# Venus probe with its departure stage

**Who and why**
- A research institute wants to study the air and plasma of Venus from orbit.
- It orders one planetary probe spacecraft, delivered on its launch adapter and upper stage, with the interstage skirt that joins them to the rocket.
- One stack a year, to order, with no spare copy.

**The orbiter**
- Carries 80 kg of instruments. One has optics that must stay at or below 150 K.
- 1,100 W of solar power at Venus, on a 28 V supply.
- Sheds 400 W with its walls at 5 °C and no sun on the radiating faces.
- Talks in S and X band, with at least 36 dBi in X band. It must also send from the opposite side, so that its cold face stays shaded.
- Turns without spending propellant. After one failure it still stores 6 N m s about every axis.
- Holds at least 500 kg of storable propellants, with three seals between tank and nozzle.

**The stage**
- Holds at least 4,000 kg of storable propellants.
- Thrust of 18 kN or more, on course through the whole burn.

**Must fit**
- Rocket: 48 M16 bolts on a 2,650 mm circle.
- Fairing: lands on a flat ring 3,510 to 3,650 mm across, 845 mm above the rocket's flange.
- Orbiter to adapter: the standard 937 mm clamped separation interface.

**Limits**
- 4,200 mm across, 5,800 mm high, 2,200 kg dry.
- Flight: 4 g along the axis with 1 g across it. Orbiter equipment: 20 g.
- Tipped up to 75° from upright on the ground, fuelled.
- Stage from skirt, and orbiter from stage: at least 0.25 m/s.

**Cost**
- A premium product: reliability comes first. Tooling that only pays over many copies is out.

The designer's answer:

**Seven tonnes on eight feet**

I begin with the weights. Stage 900 kg, adapter 60 kg and orbiter 700 kg dry, plus 570 kg and, with brimful stage tanks, some 4,640 kg of propellants, make about 7 t above the skirt.

The height limit decides the stage's shape. A single 2 m sphere with a bulkhead would hold the propellants, but with the engine below it the stage is about 3 m long and the stack about 6.5 m high. So I set four tank spheres of 645 mm inner radius round the axis and let the engine hang between them. From nozzle mouth to top ring the stage is then 1.73 m. The spheres meet in pairs on a 20 mm ring, with a domed bulkhead between them. The bulkhead bulges into one tank, which gives 2,172 L for oxidiser and 1,888 L for fuel. At 5 bar the 5 mm shells bear 0.5 × 645 / (2 × 5) = 32 MPa. Two smaller spheres hold the stage's computer and battery.

Eight feet carry the truss. At 4 g each takes 7,000 × 9.81 × 4 / 8 = 34 kN, and 1 g across adds about 14 kN on the worst one. A post of 60 x 10 tube has 1,571 mm², so 48 kN is 31 MPa. Bending raises that to an estimated 78 MPa, still to be tested, against 110 MPa beside a weld. Paired gussets lead each foot down the skirt to the bolted ring.

Each foot stands in the frame with a spigot, held by a bought pyrotechnic lock with a 2 kN pusher. If the push falls evenly to nothing over 40 mm, eight give 320 J, or 0.30 m/s for 7 t.

**Keeping the thrust on the centre of mass**

The orbiter's oxidiser weighs 355 kg and its fuel 215 kg, in two tanks 370 mm either side of the axis. When the stage is nearly dry, that alone moves the centre of mass (355 − 215) × 370 / 2,230 = 23 mm sideways. Of this, 16.4 mm lies square to the line through the two thruster blocks, and at 20 kN makes about 330 N m. About that line the thrusters give 4 × 35 N × 0.276 m + 2 × 50 N × 0.54 m = 93 N m. A fixed engine would tumble the stack.

A gimbal would need only about a degree, but its 20 kN bearing would have to be made for one copy. I hang the engine on two crossed pairs of bought profile rails. Each direction has a ball-screw actuator with a brake and ±30 mm of travel, or 600 N m. Thrust puts about 5 kN on each of four blocks rated 26.5 kN. On its side, engine and carriage pull about 1 kN on an actuator rated 3 kN. Four braided hoses, 980 mm long, hang in free bows from tank elbows to engine inlets. I estimate their tightest bend at 400 mm radius, where 200 mm is allowed.

The orbiter's own 415 N engine is fixed. It stands at x 20, y 30, under the middle of the path that I expect the centre of mass to take. On the axis it would ask about 20 N of one 10 N corner thruster; here I expect 8 to 8.5 N. The two feed pipes and the two shield halves differ for this reason.

**A bus that is mostly panel**

The bus is 1,630 x 1,680 x 1,400 mm of honeycomb: 0.8 mm aluminium skins on an 18.4 mm core. A plain sheet of the same weight would be 2.3 mm thick and about 145 times less stiff. Three inner walls stand on the launch ring through twelve cleats. Above 10 kg, a unit gets a pair of M5 screws for each 5 kg, so at 20 g an insert sees about 2.5 × 196 = 490 N of shear. Overhang pulls too, with about 0.6 kN on an insert of the 33 kg spectrometer.

The tanks are titanium. At 17 bar the barrel bears 1.7 × 310 / 3.5 = 151 MPa. A pyrotechnic valve, a latch valve and a firing valve give the three seals.

A conical adapter, 5 mm thick, joins the 937 mm interface to the stage. Its band is drawn to 12 kN, and its 15° shoes hold 12,000 / 483 / (2 tan 15°) = 46 N/mm. On its side the orbiter pulls about 15 N/mm. Once the bolts part, springs draw the straps 27 mm out, and their ends 21 mm; the lips need 10.5 mm. Four pushers then give 72 J, which parts orbiter and empty stage at about 0.5 m/s.

**Folding 3 m of wing beside a 1.4 m bus**

Each wing has two panels of 1,780 x 800 mm on a 1.3 m yoke, which holds them off the bus. A one-piece yoke folded down from its drive would hang some 270 mm below the floor, beside the separation joint. Mine folds at an elbow, and all four layers lie flat at 32 mm pitch. Four tie bolts clamp each stack, yoke included, because two folded yokes alone are a flat toggle that could swing into the cells. Springs open the wing, rope loops keep its hinges in step and one damper slows it. One hinge of each long line floats 2.5 mm each way, since 1,730 mm of aluminium moves 2.4 mm over 60 K.

The drive turns a balanced wing without weight, so friction is its main load. Its short stepper stalls at 0.1 N m × 50 × 0.8 = 4 N m, and the 200:34 gear pair makes 23 N m of that; I rate it at 16 N m. The particle scanner uses the same drive. Power crosses on a slip ring with twelve 5 A rings.

Four reaction wheels lean 35° from the vertical. A steel rim stores 13 N m s at 4,000 rpm, and any three wheels still give at least cos 30° × sin 35° × 13 = 6.5 N m s in every direction.

**Warm walls, one cold plate, two dishes**

Some 1.6 m² of radiators shed about 460 W at 5 °C. One more plate stands 15 mm off the cold wall on seven insulating posts, with a copper strap to the spectrometer's optics. At 130 K its 0.24 m² sheds 3.2 W, and I expect 2 W of that to leak in.

The large dish is 1,300 mm across. I spin it as a plain sphere of 1,400 mm radius, and place the subreflector where the path error is least. A 300 mm dish on the deck looks the other way.

**Making and assembling one**

One copy rules out casting dies. Domes, cone and dishes are spun; plates are laser-cut; struts are sawn tube; bearing seats are turned. The interface rings are rolled sections, welded shut. Engines, valves, electronic units, bearings, pyrotechnics and cells are bought.

Skirt, truss and tanks are welded first, then the engine and its hoses go in from below. On the orbiter, floor, inner walls, tanks, deck and thruster pods come first, so the lines are welded and leak-tested in the open. Side walls arrive with their units on, and harnesses are plugged from the open ends before the end walls close. Cables pass the panels through lined holes. Blankets, outside instruments and wings follow, and the clamp band last. Later access is by the end walls, which carry no units on their inner faces; the wings must come off first, since they cover some of the screws.

**Check against the brief**

- Size: met, 3,804 mm over the fairing lugs and 5,225 mm high.
- Dry mass: met on paper. I estimate 1,900 kg; it could reach 2,020 kg.
- Rocket, fairing and separation interfaces: met in size, with 48 holes on 2,650 mm, a rim of 3,510 to 3,650 mm at 845 mm, and lips 945 mm across for the 937 mm joint. The rolled rings' flatness must be measured.
- Instruments: met, 89 kg.
- Propellants: met, 570 kg in the orbiter (the oxidiser takes 247 L of a 267 L tank), and about 4,400 kg in the stage with 5 % of its tanks left for gas. Three seals: met.
- Stage thrust: met, 20 kN. Course: to be tested. The slides reach the 23 mm that I expect from the orbiter's propellants, but its dry weight lies off the axis toward +y, and uneven draining of like tanks would add to it. The sum must be worked out against the 30 mm before release.
- Stored momentum: met, 6.5 N m s in the worst direction.
- Power: to be tested. Twenty-four strings of 48 V and 0.85 A give 979 W near Earth; with stronger sun and hotter cells I expect 1,100 W. That leaves nothing in hand, so the cells' heat at Venus must be worked out first. The power conditioning unit supplies it at 28 V.
- 400 W of heat: to be tested. The area gives about 460 W, less what the hot wings radiate back onto the side walls; if that comes to more than 60 W, the radiators must grow. Optics below 150 K: to be tested.
- S and X band: met, the transponders and the large dish's feed work in both. X band gain: about 38 dBi expected, to be tested. Sending from the opposite side: met.
- 4 g with 1 g, and tipping: to be tested; the posts have about 30 % in hand. Equipment at 20 g: to be tested. The folded elbow may move 7 mm in an 11.5 mm gap.
- Both separations: to be tested. The sums give 0.30 and 0.5 m/s.
- Cost: not costed.

Three weak spots remain. The engine shield may reach 890 °C at its hole; its sheet and foil must be checked for that heat, or the hole widened. Yokes, dish and cone are aluminium where carbon would be lighter. The skirt's service door and window lie welded on a closed skin, so they give no access until the skin behind is cut; openings with stiffened edges have still to be drawn.

design.py (build123d, millimetres) builds the pieces and their assembly, and ends with product, the parts list, where each made piece names the folder of its shop programs. Its other words: bodies: what moves as one, the first standing still; joins: how the copies of a body hold; joints: a tree, each at 0 in the pose drawn; stops: copies that meet at the end of a range; couples: gears, screws, belts and cables; springs: their two ends; cables: drawn only; order: each copy with the way it comes from, and how far; show: about six seconds of the product at work; stands: false if it is held, hung or bolted down; mounted: what a wall, door or bench holds; yearly: how many are made in a year; spec: the ratings, loads, sizes and flows of such a product; drives: what moves each axis. Part 1 of 7:

FILE: design.py
"""Places are in the craft's frame: Z from the launch ring to the instrument deck, X toward the large dish
Y along the wings, the origin in the middle of the floor's inner face."""

import functools
import math
import random
from collections import defaultdict

from build123d import *


TILT, ORIGIN_HEIGHT = 74, 2609.8
STACK = Pos(0, 0, ORIGIN_HEIGHT) * Rot(X=TILT) * Rot(Z=90)

SHEET_ALU, BAR_ALU, STAINLESS, TITANIUM = "aluminium 5052-H32", "aluminium 6061-T6", "stainless steel 303", "titanium grade 2"
GEAR_STEEL, GEAR_HRC, BAND_STEEL = "stainless steel 420", 50, "stainless steel 304"
BLANKET = "fabric"  # 23 layers of metallised polyimide and net, as one ply
GOLD, AMBER, LIME, SILVER = "gold", "copper", "#a2a81c anodised aluminium", "chrome"
WHITE, BARE, BLACK, RED = "white paint", "aluminium", "#1c1c1e anodised aluminium", "#8c1a12 plastic"
GREY = "#6f7174 anodised aluminium"
FOIL, HEM = 0.4, 14  # a blanket's thickness, and the flat edge by which it is taped down
CLEAR = {3: 3.4, 4: 4.5, 5: 5.5, 6: 6.6, 8: 9, 10: 11, 12: 13.5, 16: 17}
WIDE_CLEAR = {5: 6}  # where dowels locate the piece
PITCH = {3: 0.5, 4: 0.7, 5: 0.8, 6: 1, 8: 1.25, 10: 1.5, 12: 1.75, 16: 2, 20: 2.5}
CAP_HEAD = {3: (5.5, 2.5), 4: (7, 3), 5: (8.5, 4), 6: (10, 5), 8: (13, 6), 10: (16, 8), 12: (18, 10)}  # ISO 4762: across, key
HEX_NUT = {6: (10, 5.2), 8: (13, 6.8), 10: (16, 8.4)}  # ISO 4032: across flats, high
CLINCH, CLINCH_SHANK = {5: (6.4, 8.7, 2.5), 12: (17, 20.6, 8.5)}, 2.9  # self-clinching nuts: hole, across, high
SEAT_GAP = 0.12  # between a shell and the doubler that is welded on it

# Interstage
SKIRT_Z, SKIRT_H, SKIRT_R, SKIRT_LEAN, SKIRT_T, SKIRT_PANELS, SKIRT_BEND = -3288, 800, 1382, 26, 6, 12, 1750
SKIRT_RING, SKIRT_RING_T, SKIRT_BOLTS, SKIRT_BOLT_R = (1290, 1400), 15, 48, 1325
SKIRT_POCKET_D, SKIRT_POCKET_UP, SKIRT_POCKET_TURNS = 22, 35, (-9, -3, 3, 9)  # one outside each bolt of the ring
STRINGER, STRINGER_SPREAD = (40, 40, 3), 6.5
GUSSET_TURNS, GUSSET_NOSE, GUSSET_FOOT = {"Node gusset": 5.5, "Node web": 9.5}, 262, 30  # a pair straddles each truss foot
FRAME_Z, FRAME_T, FRAME_IN, FRAME_OUT = SKIRT_Z + SKIRT_H, 10, 1560, 1825
FRAME_TOP = FRAME_Z + FRAME_T
RIM_IN, RIM_T, RIM_HOLES = 1755, 20, 10
PORT_R, PORT_D, PORT_ANGLES = 1648, 110, (3.5, 7.5, 36.6, 82.7, 98, 127.5, 131.5, 139, 143, 172.5)
RIB_ANGLES, RIB_T, RIVET_D = (11.5, 87, 94.5, 102, 124, 160), 8, 10
LUG_ANGLES, LUG_R = (-94.5, -85.5, 85.5, 94.5), 1872
RIM_BLOCK_ANGLES, RIM_BLOCK_HALF, RIM_BLOCK_OUT = (-136.5, -132.5), 1.3, 55
TRUNNION_ANGLES, TRUNNION_R, TRUNNION_H, TRUNNION_SPREAD, GUSSET_T = (165, 195), 1835, 250, 109, 12
DOORS = {"Skirt door": ((-135, 0, 610), 300, 300), "Skirt window": ((-105, -10, 365), 110, 280)}  # (panel, degrees round it, up its slope), wide, long
DOOR_T, DOOR_BEND = 2, SKIRT_BEND + 0.05
FLAG_W, FLAG_T, FLAG_L, FLAG_FOOT, FLAG_LEAN = 45, 2, 360, 50, 15
FLAG_PLACES = [(-135, -11, 290), (-165, -7, 310), (-165, -7, 215), (165, -11, 300)]  # as the doors
DUCT_ANGLE, DUCT_HALF, DUCT_IN, DUCT_OUT, DUCT_H = -126, 15, 1610, 1738, 95

# Stage
BAY_ANGLES = (-135, 45)  # the two equipment spheres; all other angles of the stage count from them
EQUATOR_Z = -1682
TANK_ANGLE, TANK_AT, TANK_R, TANK_T, KNUCKLE = 66, 1000, 645, 5, 15
TANK_RING_IN, TANK_RING_OUT, TANK_RING_T, BULKHEAD_R, ZONE_MOUTH = 455, 570, 20, 465, 485  # where the two spheres of a pair meet
TANK_BRACKET_T, TANK_BRACKET_SINK, VENT_D, VENT_AT = 8, 8, 6, 200
STAGE_DOUBLER_T, PORT_HOLE, GAS_PORT, OUTLET_PORT, BAY_PORT, HYDRAZINE_AT = 10, 32, 20, 172, 40, 490  # the ports lie so many degrees from the top
BAY_AT, BAY_R, BAY_T, BAY_FLAT, BAY_MOUTH, SHELF_T = 1144, 499, 4, 405, 265, 8
HATCH_D, HATCH_T, HATCH_RING_T, HATCH_BOLTS, HATCH_BOLT_R, HATCH_BOSS_Y = 620, 10, 12, 48, 299, 220
HATCH_BORE_R, HATCH_SEAL, HATCH_GROOVE, HATCH_VALVE = 260, (550, 5), (6.6, 3.9), (0, -130)  # the O-ring is squeezed by 22%
NODE_ANGLE, NODE_AT, NODE_R, NODE_LOW, NODE_HIGH = 22.5, 1545, 40, FRAME_TOP + 60, -2170
TRUSS_NODE_R, FOOT_R, FOOT_SPIGOT, LOCK_D, LOCK_DEPTH = 55, 45, 44, 20, 36
LOCK_FLANGE_R, LOCK_FLANGE_T, LOCK_BOLT_R = 40, 11, 33
ROD_D, ROD_WALL, ROD_HEAD = 40, 4, (985, 27)  # radius and angle at which it carries the stage ring
STAGE_RING_Z, STAGE_RING_T, STAGE_RING_IN, STAGE_RING_OUT = -940, 15, 860, 1060
ENGINE_PLATE_T, ENGINE_PLATE_R, ENGINE_PLATE_IN, BOTTLE_AT = 20, 560, 110, 330
# The thrusters roll the stage, and turn it while it coasts. The engine hangs on two crossed slides
STEER, RAIL, RAIL_BOLTS_AT, GUIDE_H, SLIDER, SLIDER_BOLTS = 30, (300, 23, 22), (-90, -30, 30, 90), 40, (84, 48, 5.5), (17.5, 17.5)
SLIDER_TAPPED, SPOT_FACE = 8, (12, 2)  # a size 25 block has four M6 on 35 x 35; from their spot faces the screws reach 7 into it
SLIDER_AT, UPPER_RAIL_Y, LOWER_RAIL_X, CARRIAGE, CARRIAGE_HOLE = 70, 190, 120, (460, 440, 20), 200
JACK, JACK_BOLTS, JACK_ROD, JACK_THREAD, JACK_OUT, JACK_Y, JACK_X = (200, 60, 76), (80, 20), 20, 10, 60, 150, -195
# Each tank feeds it through a flexible metal hose, which hangs in a free bow from an elbow under the tank to an inlet of the engine
HOSE_D, HOSE_BORE, HOSE_L, HOSE_END_D, HOSE_END_L = 34, 25, 980, 38, 60
FITTING_D, ELBOW_RISE, ELBOW_RUN, ENGINE_INLET_AT, ENGINE_INLET_L, ENGINE_INLET_LEAN = 32, 60, 80, 125, 60, 20
UNION_D, UNION_PITCH, UNION_FLATS, UNION_GRIP, UNION_NUT, NIPPLE_L, NIPPLE_HEX = 36, 2, 41, 14, 22, 18, 10  # ISO 8434-1, size 28L
OUTRIGGER_R, OUTRIGGER_Z, THRUSTER_BAR = 1483, -872, 300
STAY_D, STAY_WALL, STAY_ANGLE = 20, 3, 25  # an outrigger's third leg stands this far up the tank ring
ANTENNA_NODE, ANTENNA_WAY, ANTENNA_MAST = (1490, 60, -1075), (-0.08, -1, 0), 430  # radial, tangential, height
MAST_D, MAST_WALL, PLUG_WAY = 40, 3, (0.85, 0, 0.53)
GORE_HEM, GORE_PUFF, GORE_FOLD = (1008, 1062, 1120), (15, 40, 50, 45, 45, 45, 40, 0, 0), 115
GORE_LEAN = 42  # the pads on which the gores are shaped look up by this much
GORE_TAPES, TAPE_D, TAPE_L = 7, 6, 35  # every seventh tie of a gore is knotted outside with red tape
# The stage blanket at each angle from an equipment sphere, from the stage ring down to the hem: (radius, height)
STAGE_ROWS = {
    -32: [(1250, -1000), (1440, -1150), (1560, -1390), (1600, -1682), (1620, -1950), (1590, -2170)],
    -22: [(1250, -1010), (1420, -1160), (1560, -1360), (1600, -1682), (1610, -1980), (1610, -2230)],
    -12: [(1250, -1000), (1420, -1150), (1575, -1350), (1585, -1682), (1580, -2010), (1520, -2150)],
    -3: [(1270, -940), (1500, -990), (1552, -1350), (1552, -1682), (1552, -2010), (1490, -2140)],
    6: [(1290, -900), (1545, -830), (1558, -1350), (1558, -1682), (1558, -2010), (1490, -2140)],
    13: [(1260, -980), (1480, -1090), (1580, -1350), (1590, -1682), (1585, -2010), (1520, -2150)],
    22: [(1250, -1010), (1420, -1160), (1560, -1360), (1600, -1682), (1610, -1980), (1610, -2230)],
    32: [(1250, -1000), (1440, -1150), (1560, -1390), (1600, -1682), (1620, -1950), (1590, -2170)],
    44: [(1260, -1000), (1460, -1150), (1580, -1400), (1620, -1682), (1620, -1950), (1570, -2180)],
    55: [(1270, -1000), (1490, -1160), (1615, -1400), (1660, -1682), (1650, -1950), (1590, -2190)],
    66: [(1280, -990), (1510, -1150), (1630, -1400), (1680, -1682), (1670, -1950), (1625, -2230)],
    75: [(1290, -950), (1540, -1060), (1630, -1400), (1670, -1682), (1655, -1950), (1590, -2190)],
    82: [(1300, -865), (1590, -795), (1630, -1350), (1650, -1682), (1630, -1950), (1560, -2170)],
    90: [(1300, -860), (1585, -790), (1620, -1350), (1630, -1682), (1610, -1950), (1540, -2160)],
}
# From angle to angle, and whether it lies on top of its neighbour there
GORES, LAP = {"Hatch gore": (-32, 32, 0, 0), "Leading gore": (32, 90, 1, 1), "Trailing gore": (-90, -32, 0, 1)}, 0.7

# Adapter, band and launch ring: the 937 mm clamp-band interface, with flanks of 15 degrees
CONE_T, CONE_HEAD_Z = 5, -235
CONE = [(380, 0), (472, 0), (943, CONE_HEAD_Z - STAGE_RING_Z), (995, CONE_HEAD_Z - STAGE_RING_Z)]
CONE_BOLT_R, PUSHER_R = 973, 408
CONE_LEAN = math.degrees(math.atan2(CONE[2][0] - CONE[1][0], CONE[2][1]))
CONE_BRACKET_T, CONE_BRACKET_W, CONE_BRACKET_L = 12, 90, 115
SEPARATION_Z, RING_IN, LIP_R, LIP_T, RING_WALL_R = -180, 444, 472.5, 4, 452
FLANK = math.tan(math.radians(15))
RING_FLANGE_R, RING_FLANGE_T, RING_BOLT_R, RING_BOLT_COUNT = 495, 10, 481, 32
SPIGOT_IN, SPIGOT_H, SHEAR_PIN, SHEAR_PIN_HOLE, SHEAR_PIN_R, SHEAR_PIN_ANGLES = 438, 4, (6, 14), 7, 457, (0, 180 - 1.5)  # they centre and clock the orbiter
BAND_IN, BAND_OUT, BAND_HALF, BAND_T, BAND_GAP = 462, 482, 18, 2.5, 2.4  # drawn tight with 12 kN
BAND_LUG, BAND_LUG_BORE, BAND_LUG_WELL, BALL_WASHER = (20, 100, 26, 20), 12, 10, (21, 6.5)  # a lug: from y to y, wide and thick
TAIL_KNEE, TAIL_ANGLE, TAIL_TIP = 125, 23, 3  # the lug's tail along the strap
SHOES, SHOE_ANGLE, SHOE_PITCH, EXTRACTED = 12, 13, 14.6, (2, 4, 7, 9)  # of each half
CATCHER_R, CATCHER_T, CATCHER_W, CATCHER_FOOT, CATCHER_SLOT, EXTRACTOR_L, SLIDE_WASHER = 512, 3, 90, 70, (72, 7), 60, (18, 1.5)

# Bus: honeycomb panels, inner and outer faces at these places
PANEL_T, SKIN_T = 20, 0.8
BUS_X, BUS_Y, BUS_Z = 795, 820, 1360  # inner faces
OUT_X, OUT_Y, DECK_Z, FLOOR_Z = BUS_X + PANEL_T, BUS_Y + PANEL_T, BUS_Z + PANEL_T, -PANEL_T
LONG_WALL_Y, WALL_NOTCH_X, WALL_NOTCH_Z = 340, 695, 680
INSERT_D = {5: 14, 6: 16, 8: 18, 16: 28}
EDGE_INSERT_D, EDGE_INSERT_L, SPOOL_SINK, EDGE_BLOCK = 14, 20, 6.5, (30, 50, PANEL_T - 2 * SKIN_T)
HOIST, HOIST_T, HOIST_EYE, HOIST_SCREW, HOIST_ROWS, HOIST_TAIL = (150, 75, 70), 15, 20, 20, (32, 60), 130  # under the deck, down the wall, and wide
FOOT_T, FOOT_W = 4, 16  # the feet of the electronic units
HEAVY, HEAVY_FOOT_T, GRAMS_A_ROW, MOST_ROWS = 30000, 8, 5000, 8  # a pair of screws for each 5 kg keeps an insert under 0.7 kN at 20 g
RECESS = (-800, -110, 700, 1335)  # the spectrometer's radiator lies in it: y from, to; z from, to
RECESS_X = -705

# Propulsion
FUEL_X, FUEL_Z, FUEL_R, FUEL_T, FUEL_BARREL, FUEL_PORT, BOSS_SEAT, BOSS_NECK = 370, 660, 310, 2, 470, 14, 34, 40
BOSS_PLAIN, BOSS_GRIP, BOSS_THREAD, NUT_ROOM = 20, 25, 30, 50
VANES, VANE_W, VANE_T, VANE_GAP, TRAP_R, TRAP_H = 4, 50, 0.8, 2, 60, 60
BARREL_T, FUEL_DOUBLER_T = 3.5, 6  # at 17 bar the barrel bears 151 MPa and the domes 132
FUEL_POLE = FUEL_BARREL / 2 + FUEL_R + FUEL_T + FUEL_DOUBLER_T
BEAM_L, BEAM_W, BEAM_H, BEAM_FOOT, BEAM_BOLT_Y, BEAM_TIE = 556, 80, FUEL_Z - FUEL_POLE - BOSS_SEAT, 12, 255, (29.5, 267)
STRAP_Z, STRAP_T, STRAP_Y = FUEL_Z + FUEL_POLE + BOSS_SEAT + 3, 6, 150  # the upper bosses float in it
FEED_D, FEED_WALL, FEED_Z, OUTLET_Z, GAS_Z, PIPE_BEND, PIPE_SKEW, PORT_X = 9.53, 0.9, -125, -85, 1332, 30, 15, 50
# The oxidiser is filled into the +x tank. The engine stands under the middle of the way that the centre of mass takes during its burns
ENGINE_X, ENGINE_Y = 20, 30
FEED_PIPES = {"Feed pipe": 1, "Long feed pipe": -1}  # from the tank on this side of x
SHIELDS = {1: ("Heat shield", "Shield foil pack", 640), -1: ("Wide heat shield", "Wide shield foil pack", 760)}  # on this side of y: sheet, pack and its grams
SHIELD_R, SHIELD_T, SHIELD_OFF, SHIELD_BOLTS = 441, 0.8, 125, [(-400, 120), (400, 120), (-60, 410), (60, 410), (60, 170)]
FOIL_PACK_T = 4  # in the long burn the shield reaches 890 C at the engine, and 270 C at a radius of 300
VALVE_D, VALVE_L = 28, 50  # a tank's valve passes through its beam and nut
SERVICE_VALVES, SERVICE_BOLTS, SERVICE_STUB = {"fill": (620, 110), "vent": (620, 220), "helium": (640, -410)}, [(-20, 0), (20, 0)], 20  # under the floor, outside the launch ring
HEATERS, HEATER_T = {"Line heater": (50, 20, 5), "Battery heater": (150, 80, 20), "Wall heater": (400, 100, 80), "Tank heater": (330, 300, 40)}, 0.5  # long, wide, watts
WALL_HEATER_AT, TANK_HEATER_ANGLE, POD_HEATER_AT = (500, 250), 135, 45
ENGINE_BOLT, MANIFOLD, STRAP_BLOCK, STRAP_BLOCK_AT = 95, (60, 70, 27), (100, 20), (130, 95)
POD_X, POD_Y, POD_W, POD_H, POD_WALL, POD_PLATE, THRUSTER_AT = 742, 767, 140, 125, 3, 6, 32
POD_CANT = 10  # neighbouring pods lean opposite ways round Z, so that the thrusters turn the craft about all three axes
POD_WINDOW, POD_COVER_BOLTS = (92, 66), (52, 38)
THRUSTER_D, THRUSTER_H, THRUSTER_FLANGE, THRUSTER_BOLT_R, INLET_AT, INLET_L, LINE = 33, 52, (54, 4), 22.5, 10, 10, 6.35

# Wings: x along the hinges, y outward
WING_X, DRIVE_Z = 30, 990  # the folded wing is nearly balanced about its drive
WING_L, WING_LOW, WING_HIGH, LAYER = 1780, 610, 1410, 32
ROOT_Y, ROOT_X, ROOT_PLATE_T, HINGE_X = 876, 65, 6, 865
LAYER_Y = [ROOT_Y + LAYER * (k + 0.5) for k in range(4)]  # inner yoke, outer yoke, inner panel, outer panel
YOKE_W, YOKE_T, YOKE_WALL, YOKE_STUB, TIE_D, TIE_WALL = 55, 20, 2, 70, 20, 1.5
HOLD_X, HOLD_OFF, HOLD_PLATE_T, LUG_D, RELEASE_L, TIE_BOLT_D = 565, 18, 10, 22, 36, 6
TIE_IN, YOKE_LUG_T, YOKE_LUG_R, YOKE_LUG_BORE = 12, 10, 13, 20.2  # the outer yoke's ties lie this far in from its ends, and carry a lug to each hold-down
TIE_STROKE = 65  # a tie bolt has left the yoke and the inner panel after this way
ROW_W, ROW_L, ROWS, ROW_T, CELLS = 70, 1740, 11, 0.5, 21
PROTECTOR_Y, PROTECTOR_T, PROTECTOR_EAR, PROTECTOR_AWAY = 1012, 4, 80, 3200

# Hinges: the axis is z, a folded leaf points to -x
LEAF_W, LEAF_T, LEAF_L, LEAF_NECK, EYE_R, PIN_D, LATCH_AT = 45.8, 15.8, 72, 32, 14, 6, 9.5
LEAF_IN, LEAF_OUT = (LAYER - LEAF_T) / 2, (LAYER + LEAF_T) / 2
LATCH_THREAD, LATCH_PITCH, LATCH_PIN, LATCH_HOLE, LATCH_L = 6, 0.75, 3, 3.2, 24
EAR_A, EAR_B, TONGUE, BUTT, NOTCH = 16.9, -15, (-14.8, -4.8), (-0.4, 12.4), 19.5
FLOAT = 2.5  # one hinge of each long line slides this far each way on its pin: 60 K between two links
KNUCKLES = {"Hinge": TONGUE, "Floating": (TONGUE[0] + FLOAT, TONGUE[1] - FLOAT)}
FOOT_FORK_H, FOOT_FORK_T, FOOT_FORK_SCREW = 24, 8, (14, 32)
WIRE, COIL_PITCH, LEG = 1.4, 1.5, 30
COIL_R = LEAF_IN - WIRE / 2
SPRINGS = {"Hinge spring": (12.5, -3.5, LEG, 310), "Root spring": (9.25, 0.6, 14, 230)}  # turns, first leg's place and length, wind-up

# Drive of the wings and the scanner: z is the output axis, the flange seats on z = 0
MODULE, WHEEL_TEETH, PINION_TEETH, BACKLASH = 0.5, 200, 34, 0.06
CENTRES = MODULE * (WHEEL_TEETH + PINION_TEETH) / 2
DRIVE_FLANGE_R, DRIVE_BOLT_R, DRIVE_OUT, DRIVE_IN, DRIVE_DEPTH, DRIVE_FLOOR, DRIVE_LID, NOSE_R = 95, 88, 82, 73, 40, 6, 8, 33
DRIVE_BACK = -DRIVE_DEPTH - DRIVE_LID
MAIN_BEARING, REAR_BEARING = (35, 55, 10), (25, 37, 7)
OUTPUT_Z, OUTPUT_BOLT_R, SHAFT_BORE, GEAR_SEAT, GEAR_Z, RETAINER_BOLT_R, CAN_BOLT_R, GEARHEAD_BOLT_R = 26, 25, 14, 32, -26, 38, 33.5, 14
CAN, CAN_LEAD, MOTOR_L, SLIP_RING = [(8, 0), (26.5, 0), (26.5, 46), (37, 46)], -18, 67, (26, 40)

# Reaction wheels: z is the axis, the base stands on z = 0
WHEEL_X, WHEEL_Y, WHEEL_TURN, WHEEL_LEAN = 400, 605, 30, 35
BASE_R, BASE_T, BASE_WALL, WHEEL_BOLT_R, COLUMN_R, COLUMN_TOP, COLUMN_BOLT_R, CAP_BOLT_R = 138, 6, 120, 130, 28, 54, 34, 24
WHEEL_BEARING, LOW_BEARING_Z, STATOR_Z, WEB_Z = (12, 28, 8), 2, 28, 68
SHOULDER_R, WELL_Z, END_WASHER, END_SCREW_DEPTH = 12, -4, (16, 1.5), 12  # the lower bearing is clamped on both rings; the well takes the shaft's end screw
RIM_R, RIM_BORE_R, RIM_H, WEB_T, HUB_TOP, SPOKES, BALANCE_HOLES = 113, 101, 40, 5, 84, 6, 24
BASE_PILOT_R, BASE_PILOT_H, COVER_R, COVER_T = 100, 6, 120.35, 1.5
WHEEL_COVER = [(0, 0), (25, 0), (COVER_R, 20), (COVER_R, 94), (BASE_R, 94)]
BOARD, BOARD_T, BOARD_HOLES, BOARD_INLET, BOARD_OUTLET = (70, 50), 1.6, (62, 42), (28, 0), (0, 18)
WHEEL_BOARD_AT, WHEEL_SOCKET_AT, WHEEL_VENT, STANDOFF_H = 70, 75, (0, -75), 6

# Outside equipment
DISH_X, DISH_Z, DISH_R, DISH_DEPTH, DISH_T, DISH_RING_R = 900, 1065, 650, 160, 1.5, 490
DISH_COVER_H, DISH_COVER_R, DISH_RIM_R, DISH_RIM_T, DISH_RING_T = 490, 165, 680, 3, 12
DISH_BOLTS = [(y, z) for y, z in ((500, 143), (300, -425)) for y in (-y, y)]
SUBREFLECTOR_X, STRUT_LEAN = 1270, 13  # it brings the dish's best focus to the horn's mouth
HUB_R, HUB_T, HUB_BORE, FEED_BOLT_R, FEED_PORT, PROBE_Z, GUIDE_D = 125, 6, 80, 52, (32, 14, -32), 120, 28
HUB_VENTS, HUB_VENT_D, HUB_VENT_R = 12, 16, 95  # too narrow for X band
CLOCK_PIN, POST_D, POST_WALL, POST_FOOT, POST_FOOT_T, POST_CAP, POST_CAP_T = (4, 10), 40, 3, 84, 6, 70, 8
SMALL_DISH, SMALL_DISH_R, SMALL_DISH_DEPTH, SMALL_DISH_LEAN = (450, -59, 1779), 150, 22, 18
HORN_FOOT, HORN_RISE, HORN_L = (172, -59, 1450), 37, 200
LGA_AT, LGA_POST_H, SUN_POST_AT, SUN_POST_H = (655, -728), 245, (640, 65), 290
BOOM_AT, BOOM_SPACER_T, BOOM_D, BOOM_WALL, BOOM_L, BOOM_LOCK_X = (447, -480), 15, 22, 1.5, 830, -302
BOOM_Z = DECK_Z + BOOM_SPACER_T + FOOT_FORK_H + LAYER / 2
SCANNER_AT, SCANNER_Z, SCANNER_SHELF_T = (215, -985), 215, 6
MIRROR_AT, MIRROR_Z, MIRROR_D = (-650, -327), 1440, 50
TRACKER_Y, TRACKER_SPREAD, TRACKER_Z, TRACKER_TURN, TRACKER_LEAN = 225, 120, 440, 30, 45
EYE_X, EYE_Y, EYE_PLATE, EYE_PLATE_T = (368, -305), 780, 76, 5
BAFFLE_WALL, FOAM_T, FOAM_W, FOAM_ROOM = 2, 3, 10, 2
BAFFLE_SIZES = {"Box baffle": (130, 100, 110), "Wide baffle": (100, 0, 90), "Slim baffle": (60, 0, 150)}  # long or across, wide, high
CAPS = {"Thruster": (50, 2), "Sensor": (62, 3), **dict.fromkeys(BAFFLE_SIZES, (15, 2))}  # skirt and wall
BAFFLES = [("Box baffle", -710, 604, 1484), ("Box baffle", -393, 689, 1457), ("Wide baffle", -380, 516, 1453), ("Slim baffle", -542, -582, 1513), ("Slim baffle", -221, 766, 1450)]
RADIATOR_T, TILE = 2, 42
# Outlines of the radiators along their wall (y on the cold face, x on the sides) and in z
RADIATORS = {
    "Tall radiator": [(-15, 690), (280, 690), (280, 1345), (-15, 1345)],
    "Stepped radiator": [(590, 460), (820, 460), (820, 1145), (430, 1145), (430, 985), (300, 985), (300, 770), (590, 770)],
    "Square radiator": [(0, 0), (190, 0), (190, 185), (0, 185)],
    "Small radiator": [(0, 0), (100, 0), (100, 110), (0, 110)],
    "Side radiator": [(0, 0), (195, 0), (195, 135), (0, 135)],
    "Wall radiator": [(0, 0), (560, 0), (560, 600), (0, 600)],
}

RADIATOR_PORTS = [(462, 920), (750, 925), (750, 820), (760, 1110)]
# The stepped radiator stands off the wall, and holds the imaging spectrometer's optics near 130 K
COLD_OFF, COLD_POST_D, COLD_POSTS = 15, 12, [(615, 490), (785, 490), (785, 760), (325, 795), (325, 960), (455, 1120), (790, 1050)]
COLD_PORT_AT, COLD_PORT_H, COLD_LINK_D, COLD_HOLE = (-31, 180), 6, 36, 50
# Each radiator: its wall, and the corner from which its outline counts
RADIATOR_PLACES = [
    ("Tall radiator", "Cold wall", 0, 0), ("Stepped radiator", "Cold wall", 0, 0), ("Square radiator", "Cold wall", -298, 10), ("Square radiator", "Cold wall", 500, 20),
    ("Small radiator", "Cold wall", 565, 1240), ("Side radiator", "Radio wall", 400, 205), *[("Wall radiator", wall, x, 660) for wall in ("Power wall", "Radio wall") for x in (-690, 170)],
]
WALL_PUFF, WALL_FOLD, HOOD_PUFF, HOOD_FOLD, TIE_PITCH, DECK_SEAM_X = 21, 85, 15, 52, 280, -190
BUTTON_D, BUTTON_H, BUTTON_ROOM = 14, 4, 25
# Hoods on the deck: finish, whether the top is closed, and (x from, to, y from, to, height) of foot and top
HOODS = {
    "Spectrometer hood": (GOLD, True, (-800, -490, 375, 825, 0), (-786, -512, 405, 806, 70)),
    "Mirror hood": (GOLD, True, (-765, -548, -495, -185, 0), (-723, -577, -450, -262, 131)),
    "Antenna hood": (GOLD, False, (535, 745, -815, -645, 0), (612, 698, -770, -686, 243)),
    "Sensor hood": (GOLD, False, (548, 686, 14, 150, 0), (598, 679, 26, 104, 288)),
    "Mast hood": (SILVER, False, (415, 600, -160, -15, 0), (518, 576, -91, -27, 236)),
    "Feed hood": (GOLD, True, (120, 380, 30, 300, 0), (170, 260, 60, 110, 130)),
    "Corner hood": (GOLD, True, (245, 440, 560, 700, 0), (255, 430, 570, 685, 45)),
}
TRACKER_HOOD = ((-45, 495, 315, 675), (-22, 472), (88, 296), (218, 446))  # its foot; its front from y to y, and from (height, z) to (height, z)
HOOD_RADIATOR_Y, HOOD_RADIATOR_DOWN = (130, 397), 12  # on the hood's upper slope
DISH_BACK_X, DISH_BACK_ANGLE = (716, 790), 60

# Bought units: what they are, size (along the wall, in z, off the wall), grams, and (side, x, z) of each
UNITS = {
    "Battery": ("lithium-ion battery 24 Ah 22 V with cell protection and thermistors", (180, 200, 170), 8500, [(1, 160, 470), (1, 385, 470), (1, 680, 470)]),
    "Power conditioning unit": ("power conditioning unit with peak power tracker, 28 V 1500 W", (300, 240, 170), 8500, [(1, 330, 850)]),
    "Power distribution unit": ("power distribution unit 28 V 750 W, latching current limiters and firing circuits", (200, 240, 220), 10000, [(1, 650, 850)]),
    "Computer": ("command and data computer 28 V 20 W", (280, 200, 220), 9000, [(1, 290, 1150), (1, 620, 1150)]),
    "Imaging spectrometer": ("visible and infrared imaging spectrometer 28 V 36 W", (280, 400, 380), 33000, [(1, -625, 1090)]),
    "Occultation spectrometer": ("ultraviolet and infrared occultation spectrometer 28 V 26 W", (260, 320, 340), 14000, [(1, -300, 1120)]),
    "Mass memory": ("solid-state mass memory 12 Gbit 28 V 15 W", (240, 220, 200), 8000, [(1, -250, 800)]),
    "Remote terminal": ("remote terminal unit 28 V 8 W", (280, 220, 200), 8000, [(1, -625, 740)]),
    "Attitude interface": ("attitude control interface unit 28 V 12 W", (280, 200, 200), 7000, [(1, -250, 520)]),
    "Transponder": ("S and X band transponder 28 V 14 W", (250, 190, 180), 6500, [(-1, 260, 1180), (-1, 580, 1180)]),
    "Tube amplifier": ("X band travelling-wave tube amplifier 65 W, 28 V 120 W", (380, 90, 80), 2600, [(-1, 400, 930), (-1, 400, 780)]),
    "Radio switch unit": ("waveguide switch and diplexer unit 28 V", (180, 180, 90), 4500, [(-1, 670, 420)]),
    "Stable oscillator": ("ultra-stable oscillator 28 V 5 W", (130, 130, 100), 1500, [(-1, 420, 520)]),
    "Fourier spectrometer": ("planetary Fourier spectrometer 28 V 35 W", (340, 420, 400), 31000, [(-1, RECESS_X + RADIATOR_T + 170, 970)]),
    "Camera": ("wide-angle monitoring camera 28 V 4 W", (90, 70, 270), 1600, [(-1, -542, 1245)]),
    "Inertial unit": ("inertial unit, three laser gyros and three accelerometers, 28 V 25 W", (200, 180, 120), 4300, [(-1, -660, 420), (-1, -330, 520)]),
    "Harness junction": ("harness junction box, 6 D-sub sockets of 50 ways, 5 A a pin", (300, 60, 50), 900, [(1, 330, 650), (1, -625, 480), (-1, 400, 660), (-1, -420, 685)]),
    "Magnetometer electronics": ("fluxgate magnetometer electronics 28 V 4 W", (150, 140, 100), 1500, [(-1, -180, 1150)]),
}
# Their radio sockets, and the way each faces: on the lid for coax, on a side for waveguide
LID, SOCKET_H = (0, 0, 1), 8
RADIO_SOCKETS = {
    "Transponder": [((x, 55, 172), LID) for x in (-40, 40)],
    "Tube amplifier": [((-140, 0, 72), LID), ((190, 0, 40), (1, 0, 0))],
    "Radio switch unit": [*[((x, -90, 40), (0, -1, 0)) for x in (75, 35)], *[((x, -55, 82), LID) for x in range(-64, 65, 32)], *[((x, 55, 82), LID) for x in (0, 64)]],
}
CASE, CASE_WALL, CASE_AT, CASE_BOARD_Z = (180, 140, 36), 8, (-200, 800), 10  # the stepper boards' case
HELIUM_AT, HELIUM_R, HELIUM_L = (450, 720), 165, 520


# ---------------------------------------------------------------- The parts list, and shapes that many pieces share

PIECES = {}
UP = (Align.CENTER, Align.CENTER, Align.MIN)


def made(name, material, finish, **more):
    PIECES[name] = {"folder": name.lower().replace(" ", "_").replace("-", "_"), "material": material, "finish": finish, **more}
    return lambda function: function


def bought(name, what, material=None, finish=None, grams=None, **more):
    given = {"material": material, "finish": finish, "grams": grams, **more}
    PIECES[name] = {"bought": what, **{word: value for word, value in given.items() if value}}
    return lambda function: function


def thread(d, start, end, male=False, pitch=None):
    start, end = [(0, 0, p) if isinstance(p, (int, float)) else p for p in (start, end)]
    return {"male": male, "d": d, "pitch": pitch or PITCH[d], "from": start, "to": end}


def sin(angle):
    return math.sin(math.radians(angle))


def cos(angle):
    return math.cos(math.radians(angle))


def polar(r, angle, z=0):
    return Vector(r * cos(angle), r * sin(angle), z)


def circle_of(r, count, first=0):
    return [(r * cos(first + 360 * k / count), r * sin(first + 360 * k / count)) for k in range(count)]


def corners(x, y):
    return [(-x, -y), (x, -y), (x, y), (-x, y)]


def mirrored(half):
    return half + [(-x, y) for x, y in half[::-1]]


def rectangle(x0, x1, y0, y1):
    return [(x0, y0), (x1, y0), (x1, y1), (x0, y1)]


def outline(points, plane=Plane.XY):
    return plane * Face(Wire.make_polygon([(*p, 0) for p in points]))


def half_section(*points):
    """A turned piece's section: (radius, height) all round."""
    return outline(points, Plane.XZ)


def rounded(points, radii):
    """The edges of an open path whose corners have these radii."""
    points, edges = [Vector(p) for p in points], []
    last = points[0]
    for before, corner, after, r in zip(points, points[1:], points[2:], radii):
        a, b = (before - corner).normalized(), (after - corner).normalized()
        half = math.acos(a.dot(b)) / 2
        start, end = corner + a * (r / math.tan(half)), corner + b * (r / math.tan(half))
        edges += [Edge.make_line(last, start), Edge.make_three_point_arc(start, corner + (a + b).normalized() * (r / math.sin(half) - r), end)]
        last = end
    return [*edges, Edge.make_line(last, points[-1])]


def strip(points, t, r):
    """The section of bent or spun sheet in XZ: the metal lies to the right of the path, r is the inner radius."""
    points = [Vector(p) for p in points]
    rights = [(b - a).normalized().cross(Vector(0, 0, 1)) for a, b in zip(points, points[1:])]
    far = [p + (a + b) * (t / (1 + a.dot(b))) for p, a, b in zip(points, rights[:1] + rights, rights + rights[-1:])]
    lefts = [a.cross(b).Z > 0 for a, b in zip(rights, rights[1:])]
    edges = rounded(points, [r if left else r + t for left in lefts]) + rounded(far, [r + t if left else r for left in lefts])
    return Plane.XZ * Face(Wire([*edges, Edge.make_line(points[0], far[0]), Edge.make_line(points[-1], far[-1])]))


def dome(r, t, mouth, rim=None):
    """A spun bowl of inner radius r with its pole on the origin, from a hole of radius mouth out to radius rim."""
    first, last = math.degrees(math.asin(mouth / r)), math.degrees(math.asin((rim or r) / r))
    inner, outer = [[(size * sin(a), r - size * cos(a)) for a in (first, (first + last) / 2, last)] for size in (r, r + t)]
    with BuildPart() as bowl:
        with BuildSketch(Plane.XZ):
            with BuildLine():
                ThreePointArc(*inner)
                ThreePointArc(*outer)
                Line(inner[0], outer[0])
                Line(inner[-1], outer[-1])
            make_face()
        revolve(axis=Axis.Z)
    return bowl.part


def meridian(r, rim, mouth=0, off=0):
    """Points on a bowl of radius r, or off it, from its pole or centre hole to its rim; the chords between them stray 0.1."""
    first, last = math.degrees(math.asin(mouth / r)), math.degrees(math.asin(rim / r))
    count = math.ceil(math.radians(last - first) * math.sqrt(r / 0.8))
    return [((r + off) * sin(a), r - (r + off) * cos(a)) for a in (first + (last - first) * k / count for k in range(count + 1))]


def large_dome(r, t, rim, mouth=0):  # follows its mandrel's bands
    return turned(*meridian(r, rim, mouth), *meridian(r, rim, mouth, t)[::-1])


def land_profile(r, flat, start, off=0):
    """The edges of a bowl's inner face, or of one that lies off it: a flat land this far from the centre, a knuckle, and the sphere."""
    angle = math.degrees(math.acos((flat - KNUCKLE) / (r - KNUCKLE)))
    centre = Vector((r - KNUCKLE) * sin(angle), r - flat + KNUCKLE)
    arcs = ((centre, KNUCKLE + off, 0, angle), (Vector(0, r), r + off, angle, 90))
    line = Edge.make_line((start, r - flat - off), (centre.X, r - flat - off))
    return [line, *[Edge.make_three_point_arc(*[c + polar(size, a - 90) for a in (first, (first + last) / 2, last)]) for c, size, first, last in arcs]]


def flat_dome(r, t, flat, mouth):
    with BuildPart() as bowl:
        inner, outer = [land_profile(r, flat, mouth, off) for off in (0, t)]
        ends = [Edge.make_line(inner[k] @ -k, outer[k] @ -k) for k in (0, -1)]
        revolve(Plane.XZ * Face(Wire(inner + outer + ends)), Axis.Z)
    return bowl.part


def turned(*points):
    with BuildPart() as piece:
        revolve(half_section(*points), Axis.Z)
    return piece.part


def tube(d, wall, length):
    with BuildPart() as piece:
        with BuildSketch():
            Circle(d / 2)
            Circle(d / 2 - wall, mode=Mode.SUBTRACT)
        extrude(amount=length)
    return piece.part


def mitred_tube(d, wall, length, mitre):
    with BuildPart() as piece:
        add(tube(d, wall, length + d))
        split(bisect_by=Plane((0, 0, length), z_dir=(-sin(mitre), 0, cos(mitre))), keep=Keep.BOTTOM)
    return piece.part


def box_tube(w, h, wall, length, start=0, end=0, bevel=0):
    """Along z from 0; a mitre moves its end by tan(mitre) * x, and the bevel both ends by tan(bevel) * y."""
    with BuildPart() as piece:
        with BuildSketch(Plane.XY.offset(-w)):
            Rectangle(w, h)
            Rectangle(w - 2 * wall, h - 2 * wall, mode=Mode.SUBTRACT)
        extrude(amount=length + 2 * w)
        split(bisect_by=Plane((0, 0, 0), z_dir=(-sin(start) / cos(start), -sin(bevel) / cos(bevel), 1)), keep=Keep.TOP)
        split(bisect_by=Plane((0, 0, length), z_dir=(-sin(end) / cos(end), -sin(bevel) / cos(bevel), 1)), keep=Keep.BOTTOM)
    return piece.part


def bore(d, spots, start, depth, plane=Plane.XY):
    """Holes along the plane's z from start, to be added with Mode.SUBTRACT."""
    return [(plane * Pos(*spot, start)) * Solid.make_cylinder(d / 2, depth) for spot in spots]


def plate(shape, t, *holes):
    """Flat stock from z = 0: a face or an outline, and (diameter, places) for each size of hole."""
    with BuildPart() as piece:
        extrude(outline(shape) if type(shape) is list else shape, t, dir=(0, 0, 1))
        for d, spots in holes:
            add(bore(d, spots, 0, t), mode=Mode.SUBTRACT)
    return piece.part


def disc(r):
    return Face(Wire.make_circle(r))


def pad(w, h, r):
    face = Face.make_rect(w, h)
    return face.fillet_2d(r, face.vertices())


def leg_plane(path, k):
    """The middle of a bracket's k-th leg: z points out of the face that the path draws, the metal lies below."""
    a, b = [Vector(x, 0, z) for x, z in path[k : k + 2]]
    return Plane((a + b) / 2, x_dir=b - a, z_dir=(b - a).cross(Vector(0, 1, 0)))


def bracket(path, t, width, *holes):
    """Sheet bent along a path in XZ, with (leg, diameter, places on that leg) for each size of hole."""
    with BuildPart() as piece:
        extrude(strip(path, t, 1.5 * t), width / 2, both=True)
        for k, d, spots in holes:
            add(bore(d, spots, -t, t, leg_plane(path, k)), mode=Mode.SUBTRACT)
    return piece.part


def wedge_path(slope, lean, t, foot=34, low=26):
    """A bracket that stands on two feet and leans its middle leg toward -x."""
    x, top = slope * cos(lean) / 2, low + slope * sin(lean)
    return [(-x - foot, t), (-x, t), (-x, low + t), (x, top + t), (x, t), (x + foot, t)]


def gear_outline(teeth):
    """Involute teeth of 20 degrees, the first one on +x."""
    pitch_r = MODULE * teeth / 2
    base_r = pitch_r * cos(20)

    def half_width(r):
        roll = math.acos(min(base_r / r, 1))
        return math.degrees((math.pi * MODULE / 2 - BACKLASH) / (2 * pitch_r) + math.tan(math.radians(20)) - math.radians(20) - math.tan(roll) + roll)

    flank = [pitch_r - 1.25 * MODULE, pitch_r, pitch_r + MODULE]
    edges = []
    for k in range(teeth):
        up, down, on = [[polar(r, 360 * n / teeth + side * half_width(r)) for r in flank] for n, side in ((k, -1), (k, 1), (k + 1, -1))]
        edges += [Edge.make_three_point_arc(*up), Edge.make_line(up[2], down[2]), Edge.make_three_point_arc(*down[::-1]), Edge.make_line(down[0], on[0])]
    return Face(Wire(edges))

def quilted(grid, puff, fold=140, closed=False, capped=False, laps=0, calm=lambda point: 1):
    """A blanket's inner face as points and triangles. grid: rows of points, a cell for each tie, from which the folds run out.
    puff: how far it stands off at each row. fold: from ridge to ridge. closed: the rows are rings. capped: one more cell shuts the last ring.
    laps: the cells at each side that lie flat."""
    chance = random.Random(len(grid) + len(grid[0]))
    rows, columns = len(grid) - 1, len(grid[0]) - (not closed)
    node = lambda i, j: grid[min(max(i, 0), rows)][j % columns if closed else min(max(j, 0), columns)]
    normal = lambda i, j: (node(i, j + 1) - node(i, j - 1)).cross(node(i + 1, j) - node(i - 1, j)).normalized()
    flats, lifts, index, triangles = [], [], {}, []

    def point(u, v, share):
        key = (round(u, 4), round(v % columns if closed else v, 4))
        if key not in index:
            i, j = min(int(u), rows - 1), min(int(v), columns - 1)
            weights = [(i + a, j + b, (u - i if a else 1 - u + i) * (v - j if b else 1 - v + j)) for a in (0, 1) for b in (0, 1)]
            flat, out = [sum((of(a, b) * w for a, b, w in weights), Vector()) for of in (node, normal)]
            free = closed or laps < v < columns - laps
            index[key] = len(flats)
            flats.append(flat)
            lifts.append(out.normalized() * (free * share * calm(flat) * sum(puff[a] * w for a, _, w in weights)))
        return index[key]

    @functools.cache
    def seam(i, j, down):
        """The points along one side of a cell, ridge and furrow in turn."""
        length = (node(i + down, j + 1 - down) - node(i, j)).length
        count = 1 if length < 45 else 2 * min(max(round(length / fold), 1), 4)
        places = [(k + chance.uniform(-0.3, 0.3) * (0 < k < count)) / count for k in range(count + 1)]
        return [point(i + down * s, j + (1 - down) * s, chance.uniform(0.65, 1) if k % 2 else chance.uniform(0.15, 0.55)) for k, s in enumerate(places)]

    def fan(ring, tie):
        triangles.extend((a, b, tie) for a, b in zip(ring, ring[1:] + ring[:1]))

    for i in range(rows):
        for j in range(columns):
            on = (j + 1) % columns if closed else j + 1
            ring = seam(i, j, 0)[:-1] + seam(i, on, 1)[:-1] + seam(i + 1, j, 0)[:0:-1] + seam(i, j, 1)[:0:-1]
            fan(ring, point(i + chance.uniform(0.35, 0.65), j + chance.uniform(0.35, 0.65), chance.uniform(0.05, 0.35)))
    if capped:
        flats.append(sum(grid[-1], Vector()) / columns)
        lifts.append(Vector(0, 0, puff[-1]))
        fan([k for j in range(columns) for k in seam(rows, j, 0)[:-1]], len(flats) - 1)
    for _ in range(20):  # no fold may overhang the pad
        points = [flat + lift for flat, lift in zip(flats, lifts)]
        for k in {k for t in triangles if facet_normal(points, t).Z < 0.04 for k in t}:
            lifts[k] *= 0.75
    return points, triangles


def facet_normal(points, triangle):
    a, b, c = [points[k] for k in triangle]
    return (b - a).cross(c - a).normalized()


def free_edges(triangles):
    sides = {(t[k], t[(k + 1) % 3]) for t in triangles for k in range(3)}
    return sorted((a, b) for a, b in sides if (b, a) not in sides)


def between(lower, upper, triangles):
    """The solid between two layers of points with the same triangles."""
    facets = [[upper[k] for k in t] for t in triangles] + [[lower[k] for k in t[::-1]] for t in triangles]
    for a, b in free_edges(triangles):
        facets += [[lower[a], lower[b], upper[b]], [lower[a], upper[b], upper[a]]]
    return Solid(Shell([Face(Wire.make_polygon(facet)) for facet in facets])).fix()


def blanket(points, triangles, openings):
    """One ply laid on a quilted face, less its openings."""
    normals = [[] for _ in points]
    for t in triangles:
        for k in t:
            normals[k].append(facet_normal(points, t))

    def lift(around):
        """The shift that lies one thickness off all facets round a point, as nearly as can be."""
        shift = sum(around, Vector()).normalized() * FOIL
        for _ in range(6):
            shift += sum((n * (FOIL - n.dot(shift)) for n in around), Vector()) / len(around)
        return shift

    with BuildPart() as ply:
        add(between(points, [p + lift(around) for p, around in zip(points, normals)], triangles), clean=False)
        if openings:
            add(punches(openings), clean=False, mode=Mode.SUBTRACT)
    return ply.part


def punches(openings):
    return [Solid.extrude(Pos(0, 0, -3000) * face, (0, 0, 6000)) for face in openings]


# ---------------------------------------------------------------- Standard parts


def make_screw(d, length):
    """ISO 4762, the head's underside on the origin."""
    head, key = CAP_HEAD[d]
    with BuildPart() as screw:
        revolve(half_section((0, -length), (0.4 * d, -length), (d / 2, 0.1 * d - length), (d / 2, 0), (head / 2, 0), (head / 2, 0.9 * d), (head / 2 - 0.1 * d, d), (0, d)), Axis.Z)
        with BuildSketch(Plane.XY.offset(d)):
            RegularPolygon(key / 2, 6, major_radius=False)
        extrude(amount=-0.55 * d, mode=Mode.SUBTRACT)
    return screw.part


def make_nut(d):
    flats, high = HEX_NUT[d]
    with BuildPart() as nut:
        with BuildSketch():
            RegularPolygon(flats / 2, 6, major_radius=False)
            Circle(d / 2, mode=Mode.SUBTRACT)
        extrude(amount=high)
    return nut.part


def make_insert(d):
    """Potted through the panel, drawn with its resin; its face is z = 0."""
    r = INSERT_D[d] / 2
    return turned((d / 2, 0), (r, 0), (r, -PANEL_T), (d / 2, -PANEL_T))


def make_spool(d):
    r = INSERT_D[d] / 2
    return turned((CLEAR[d] / 2, 0), (r, 0), (r, -PANEL_T), (CLEAR[d] / 2, -PANEL_T))


@bought("Sunk insert", "potted through insert, counterbored for M6, for 20 mm honeycomb", "aluminium", BARE, 7)
def make_sunk_insert():
    r = INSERT_D[6] / 2
    return turned((5.3, 0), (r, 0), (r, -PANEL_T), (3.3, -PANEL_T), (3.3, -SPOOL_SINK), (5.3, -SPOOL_SINK))


@bought("Edge insert", "potted edge insert M6, self-locking, 14 x 20", "aluminium", BARE, 7, threads=[thread(6, 0, -EDGE_INSERT_L)])
def make_edge_insert():
    return turned((3, 0), (EDGE_INSERT_D / 2, 0), (EDGE_INSERT_D / 2, -EDGE_INSERT_L), (3, -EDGE_INSERT_L))


def make_ring(sizes, outer):
    """One ring of a ball bearing: bore, outside, width."""
    r, out, width = sizes[0] / 2, sizes[1] / 2, sizes[2]
    race = r + 0.32 * (out - r)
    inner, outside = (race + 0.1, out) if outer else (r, race)
    return turned((inner, 0), (outside, 0), (outside, width), (inner, width))


def make_key(w, length):
    """DIN 6885 A, lying in XY."""
    with BuildPart() as key:
        with BuildSketch():
            SlotOverall(length, w)
        extrude(amount=w)
    return key.part


def dowel(d, length):
    bought(f"Dowel {d}x{length}", f"dowel pin ISO 8734, {d} m6 x {length}", "stainless steel", "steel", round(0.0062 * d * d * length, 1))
    return f"Dowel {d}x{length}"


def make_dowel(d, length):
    r = d / 2 + 0.006
    return turned((0, 0), (r - 0.4, 0), (r, 0.6), (r, length - 0.6), (r - 0.4, length), (0, length))


def make_set_screw(length):
    return turned((0, 0), (1.5, 0), (1.5, 0.4 - length), (1.1, -length), (0, -length))


def make_clinch_nut(d):  # its knurl and undercut are drawn as a tight shank
    hole, across, high = CLINCH[d]
    return turned((d / 2, CLINCH_SHANK), (hole / 2 + 0.02, CLINCH_SHANK), (hole / 2 + 0.02, 0), (across / 2, 0), (across / 2, -high), (d / 2, -high))


def grommet(d, length):
    bought(f"Grommet {d}x{length}", f"rubber cable sleeve {d} x {length}, wall 1", "rubber FKM", "black rubber", round(0.006 * d * length, 1))
    return f"Grommet {d}x{length}"


def make_grommet(d, length):
    return turned((d / 2 - 1, 0), (d / 2, 0), (d / 2, -length), (d / 2 - 1, -length))


for size, grams, pitch in ((5, 1, None), (12, 16, 1)):
    bought(f"Clinch nut M{size}", f"self-clinching nut M{size} x {pitch or PITCH[size]}, self-locking", "stainless steel", "steel", grams, threads=[thread(size, CLINCH_SHANK, -CLINCH[size][2], pitch=pitch)])
for size, grams in ((6, 8), (8, 9), (16, 20)):
    bought(f"Spool M{size}", f"potted through insert with a plain bore of {CLEAR[size]}, for 20 mm honeycomb", "aluminium", BARE, grams)
for size, grams in ((5, 5), (8, 9)):
    bought(f"Insert M{size}", f"potted through insert M{size}, self-locking, for 20 mm honeycomb", "aluminium", BARE, grams, threads=[thread(size, 0, -PANEL_T)])
SPACE_BEARING = "440C stainless, for vacuum, its phenolic cage soaked in low-vapour oil as a store"
for name, what, masses in (("Main bearing", "angular contact ball bearing 71907, 35 x 55 x 10, 11 kN", (38, 38)), ("Rear bearing", "shielded ball bearing 6805, 25 x 37 x 7, 3.6 kN", (7, 15)),
                          ("Wheel bearing", "shielded ball bearing 6001, ABEC 7, 12 x 28 x 8, 4.3 kN", (6, 16))):
    for ring, grams in zip(("inner", "outer"), masses):
        bought(f"{name} {ring} ring", f"{what}, {SPACE_BEARING}", "stainless steel", "steel", grams)


# ---------------------------------------------------------------- Interstage


def on_skirt(angle, turn=0, up=0):
    """A frame on the outside of the panel at this angle, so many degrees round its curve: z points out, y up its slope."""
    foot = Plane((SKIRT_R, 0, SKIRT_Z), (0, 1, 0), (cos(SKIRT_LEAN), 0, -sin(SKIRT_LEAN))).location
    return Rot(Z=angle) * foot * Pos(0, up, -SKIRT_BEND) * Rot(Y=turn) * Pos(0, 0, SKIRT_BEND)


def skirt_face():
    half, top = math.tan(math.pi / SKIRT_PANELS) * FRAME_OUT, SKIRT_H - SKIRT_T * sin(SKIRT_LEAN) - 0.02
    share = Solid.extrude(Pos(0.6, 0, SKIRT_Z) * outline([(0, 0), (FRAME_OUT, -half), (FRAME_OUT, half)]), (0, 0, top))
    arc = Edge.make_three_point_arc(*[(SKIRT_BEND * sin(a), -100, SKIRT_BEND * (cos(a) - 1)) for a in (-20, 0, 20)])
    return (Face.extrude(arc, (0, 2 * SKIRT_H, 0)) & on_skirt(0).inverse() * share).face()


@made("Skirt panel", SHEET_ALU, WHITE)
def make_skirt_panel():
    with BuildPart() as panel:
        thicken(skirt_face(), SKIRT_T, normal_override=(0, 0, -1))
        for turn in SKIRT_POCKET_TURNS:
            add(bore(SKIRT_POCKET_D, [(0, 0)], -2 * SKIRT_T, 3 * SKIRT_T, Plane(on_skirt(0).inverse() * on_skirt(0, turn, SKIRT_POCKET_UP))), mode=Mode.SUBTRACT)
    return panel.part


def slope_to(plane, z, off, half):
    """How far up a frame on the skirt a member this far off the skin, and half so wide, meets the level z: (from above, from below)."""
    return [round((z - plane.origin.Z - off * plane.z_dir.Z + side * (abs(plane.x_dir.Z) * half + 0.03)) / plane.y_dir.Z, 2) for side in (1, -1)]


STRINGER_OFF, STRINGER_PLANE = -SKIRT_T - STRINGER[1] / 2 - 0.12, Plane(on_skirt(0, STRINGER_SPREAD))
STRINGER_START = slope_to(STRINGER_PLANE, SKIRT_Z, STRINGER_OFF, 0)[0]
STRINGER_L = slope_to(STRINGER_PLANE, FRAME_Z, STRINGER_OFF, 0)[1] - STRINGER_START
STRINGER_MITRE, STRINGER_BEVEL = [math.degrees(math.atan(way.Z / STRINGER_PLANE.y_dir.Z)) for way in (STRINGER_PLANE.z_dir, STRINGER_PLANE.x_dir)]


@made("Skirt stringer", BAR_ALU, BARE)
def make_skirt_stringer():
    """Mitred and bevelled to stand between ring and frame; turned end for end, it fits the other side of a panel."""
    return box_tube(*STRINGER, STRINGER_L, STRINGER_MITRE, STRINGER_MITRE, STRINGER_BEVEL)


def ring_sector(inner, outer, half):
    return Face(Wire([Edge.make_three_point_arc(*[polar(r, a) for a in (-half, 0, half)]) for r in (inner, outer)] + [Edge.make_line(polar(inner, a), polar(outer, a)) for a in (-half, half)]))


@made("Skirt ring", SHEET_ALU, WHITE)
def make_skirt_ring():
    return plate(disc(SKIRT_RING[1]), SKIRT_RING_T, (2 * SKIRT_RING[0], [(0, 0)]), (CLEAR[16], circle_of(SKIRT_BOLT_R, SKIRT_BOLTS, 180 / SKIRT_BOLTS)))


LOCK_BOLTS = circle_of(LOCK_BOLT_R, 4, 45)


@made("Frame half", SHEET_ALU, "#c9c9bf paint")
def make_frame_half():
    nodes = [45 * k + NODE_ANGLE for k in range(4)]
    with BuildPart() as frame:
        with BuildSketch():
            add(Rot(Z=90) * ring_sector(FRAME_IN, FRAME_OUT, 89.99))
            with Locations(*[polar(NODE_AT, a) for a in nodes]):
                Circle(70)
            with Locations(*[polar(PORT_R, a) for a in PORT_ANGLES]):
                Circle(PORT_D / 2 - 15, mode=Mode.SUBTRACT)
            with Locations(*[polar(NODE_AT, a) for a in nodes]):
                Circle(FOOT_SPIGOT / 2 + 0.2, mode=Mode.SUBTRACT)
            with Locations(*[Rot(Z=a) * Pos(NODE_AT + x, y) for a in nodes for x, y in LOCK_BOLTS]):
                Circle(6 / 2, mode=Mode.SUBTRACT)
            rows = [polar(r, 1.25 + 2.5 * k) for r in (FRAME_IN + 26, RIM_IN - 22) for k in range(72)]
            clusters = [polar(r, a % 180 + 1.2 * k) for a in TRUNNION_ANGLES for r in (1680, 1705) for k in range(-2, 3)]
            with Locations(*rows, *clusters):
                Circle(RIVET_D / 2, mode=Mode.SUBTRACT)
        extrude(amount=FRAME_T)
    return frame.part


def make_gusset(name):
    """It carries a truss foot from the frame down the skin to the ring: x runs up the skirt, y out of it."""
    plane, back = Plane(on_skirt(0, GUSSET_TURNS[name])), -SKIRT_T - 0.03
    low = lambda y: (slope_to(plane, SKIRT_Z, y, GUSSET_T / 2)[0], y)
    top = lambda y: (slope_to(plane, FRAME_Z, y, GUSSET_T / 2)[1], y)
    return plate([low(back), top(back), top(back - GUSSET_NOSE), low(back - GUSSET_FOOT)], GUSSET_T)


for name in GUSSET_TURNS:
    made(name, SHEET_ALU, BARE)


@made("Rim quarter", SHEET_ALU, BARE)
def make_rim_quarter():
    holes = [tuple(polar((RIM_IN + FRAME_OUT) / 2, 90 * (k + 0.5) / RIM_HOLES - 45))[:2] for k in range(RIM_HOLES)]
    return plate(ring_sector(RIM_IN, FRAME_OUT, 44.99), RIM_T, (20, holes))


@made("Rim block", SHEET_ALU, WHITE)
def make_rim_block():
    return plate(ring_sector(FRAME_OUT + 0.02, FRAME_OUT + RIM_BLOCK_OUT, RIM_BLOCK_HALF), RIM_T)


@made("Frame rib", SHEET_ALU, BARE)
def make_frame_rib():
    return plate([(FRAME_IN + 35, 0), (RIM_IN - 30, 0), (RIM_IN - 30, 32), (RIM_IN - 60, 32), (FRAME_IN + 35, 12)], RIB_T)


PORT_RIM_R, PORT_FLOOR, PORT_RIM_H = 45, 3, 8
PORT_COVER = [(0, PORT_FLOOR), (0, 0), (PORT_D / 2, 0), (PORT_D / 2, PORT_RIM_H), (PORT_RIM_R + 2, PORT_RIM_H), (PORT_RIM_R, PORT_RIM_H - 2), (PORT_RIM_R, PORT_FLOOR)]


@made("Port cover", BAR_ALU, BARE)
def make_port_cover():
    return turned(*PORT_COVER)


@made("Fairing lug", SHEET_ALU, WHITE)
def make_fairing_lug():
    with BuildPart() as lug:
        with BuildSketch():
            Polygon((-80, -75), (-40, -75), (14, -20), (14, 20), (-40, 75), (-80, 75), align=None)
            Circle(30)
            with Locations((-LUG_R, 0)):
                Circle(FRAME_OUT, mode=Mode.SUBTRACT)
            Circle(12, mode=Mode.SUBTRACT)
        extrude(amount=RIM_T)
    return lug.part


TRUNNION_TOP = SKIRT_H - 26


@made("Trunnion gusset", SHEET_ALU, WHITE)
def make_trunnion_gusset():
    low, sag = TRUNNION_TOP - TRUNNION_H, SKIRT_BEND - math.sqrt(SKIRT_BEND**2 - TRUNNION_SPREAD**2)
    foot = lambda height: (SKIRT_R + (height * sin(SKIRT_LEAN) - sag) / cos(SKIRT_LEAN), height)
    return plate([foot(low - 90), (TRUNNION_R, low), (TRUNNION_R, TRUNNION_TOP), foot(TRUNNION_TOP)], GUSSET_T)


@made("Trunnion pad", SHEET_ALU, WHITE)
def make_trunnion_pad():
    return plate(pad(260, TRUNNION_H, 15), 12, (70, [(0, 0)]), (20, corners(70, 85)))


def make_door(name):
    """Rolled about y, its inside on the origin."""
    wide, long = DOORS[name][1:]
    with BuildPart() as door:
        with BuildSketch(Plane.XY.offset(-20)):
            Circle(wide / 2) if wide == long else SlotOverall(long, wide, rotation=90)
        extrude(amount=40)
        with BuildSketch(Plane.XZ), Locations((0, -DOOR_BEND)):
            Circle(DOOR_BEND + DOOR_T)
            Circle(DOOR_BEND, mode=Mode.SUBTRACT)
        extrude(amount=long, both=True, mode=Mode.INTERSECT)
    return door.part


DOOR_FITTINGS = [(-55, 135), (55, 135), (0, -135)]  # two hinges and a latch: round the skirt, and up it


@bought("Door fitting", "weld-on hinge or toggle latch for a service door, 50 x 70", BAR_ALU, WHITE, 90)
def make_door_fitting():
    with BuildPart() as fitting:
        Box(50, 70, 4, align=UP)
        with Locations(Pos(0, 12, 10) * Rot(Y=90)):
            Cylinder(8, 50)
    return fitting.part


FLAG = [(-FLAG_FOOT, FLAG_T), (0, FLAG_T), (FLAG_L * sin(FLAG_LEAN), FLAG_T + FLAG_L * cos(FLAG_LEAN))]


@made("Warning flag", SHEET_ALU, "#8c1a12 paint")
def make_warning_flag():
    """Taped on, and taken off before flight."""
    return bracket(FLAG, FLAG_T, FLAG_W)


made("Skirt door", SHEET_ALU, WHITE)
made("Skirt window", SHEET_ALU, "grey paint")


# ---------------------------------------------------------------- Stage

TANKS = [polar(TANK_AT, side * TANK_ANGLE, EQUATOR_Z) for side in (1, -1)]
BAY = polar(BAY_AT, 0, EQUATOR_Z)
TANK_OUT, BAY_OUT = TANK_R + TANK_T, BAY_R + BAY_T
TANK_SPAN = 2 * TANK_AT * cos(TANK_ANGLE)
ZONE_FLAT = TANK_SPAN / 2 - TANK_RING_T / 2 - TANK_T - 0.02  # where each sphere of a pair ends on their ring
HATCH_X = BAY_AT + SHELF_T / 2 + BAY_FLAT + BAY_T
OUTRIGGER = polar(OUTRIGGER_R, 90, OUTRIGGER_Z)
# Spun pads that spread a load into a shell: the shell's outer radius, thickness, and the radii of centre hole and rim
DOUBLERS = {"Tank doubler": (TANK_OUT, STAGE_DOUBLER_T, 10, 170), "Outrigger doubler": (TANK_OUT, STAGE_DOUBLER_T, 6, 110), "Bay doubler": (BAY_OUT, STAGE_DOUBLER_T, 6, 110),
            "Fuel doubler": (FUEL_R + FUEL_T, FUEL_DOUBLER_T, FUEL_PORT, 120)}
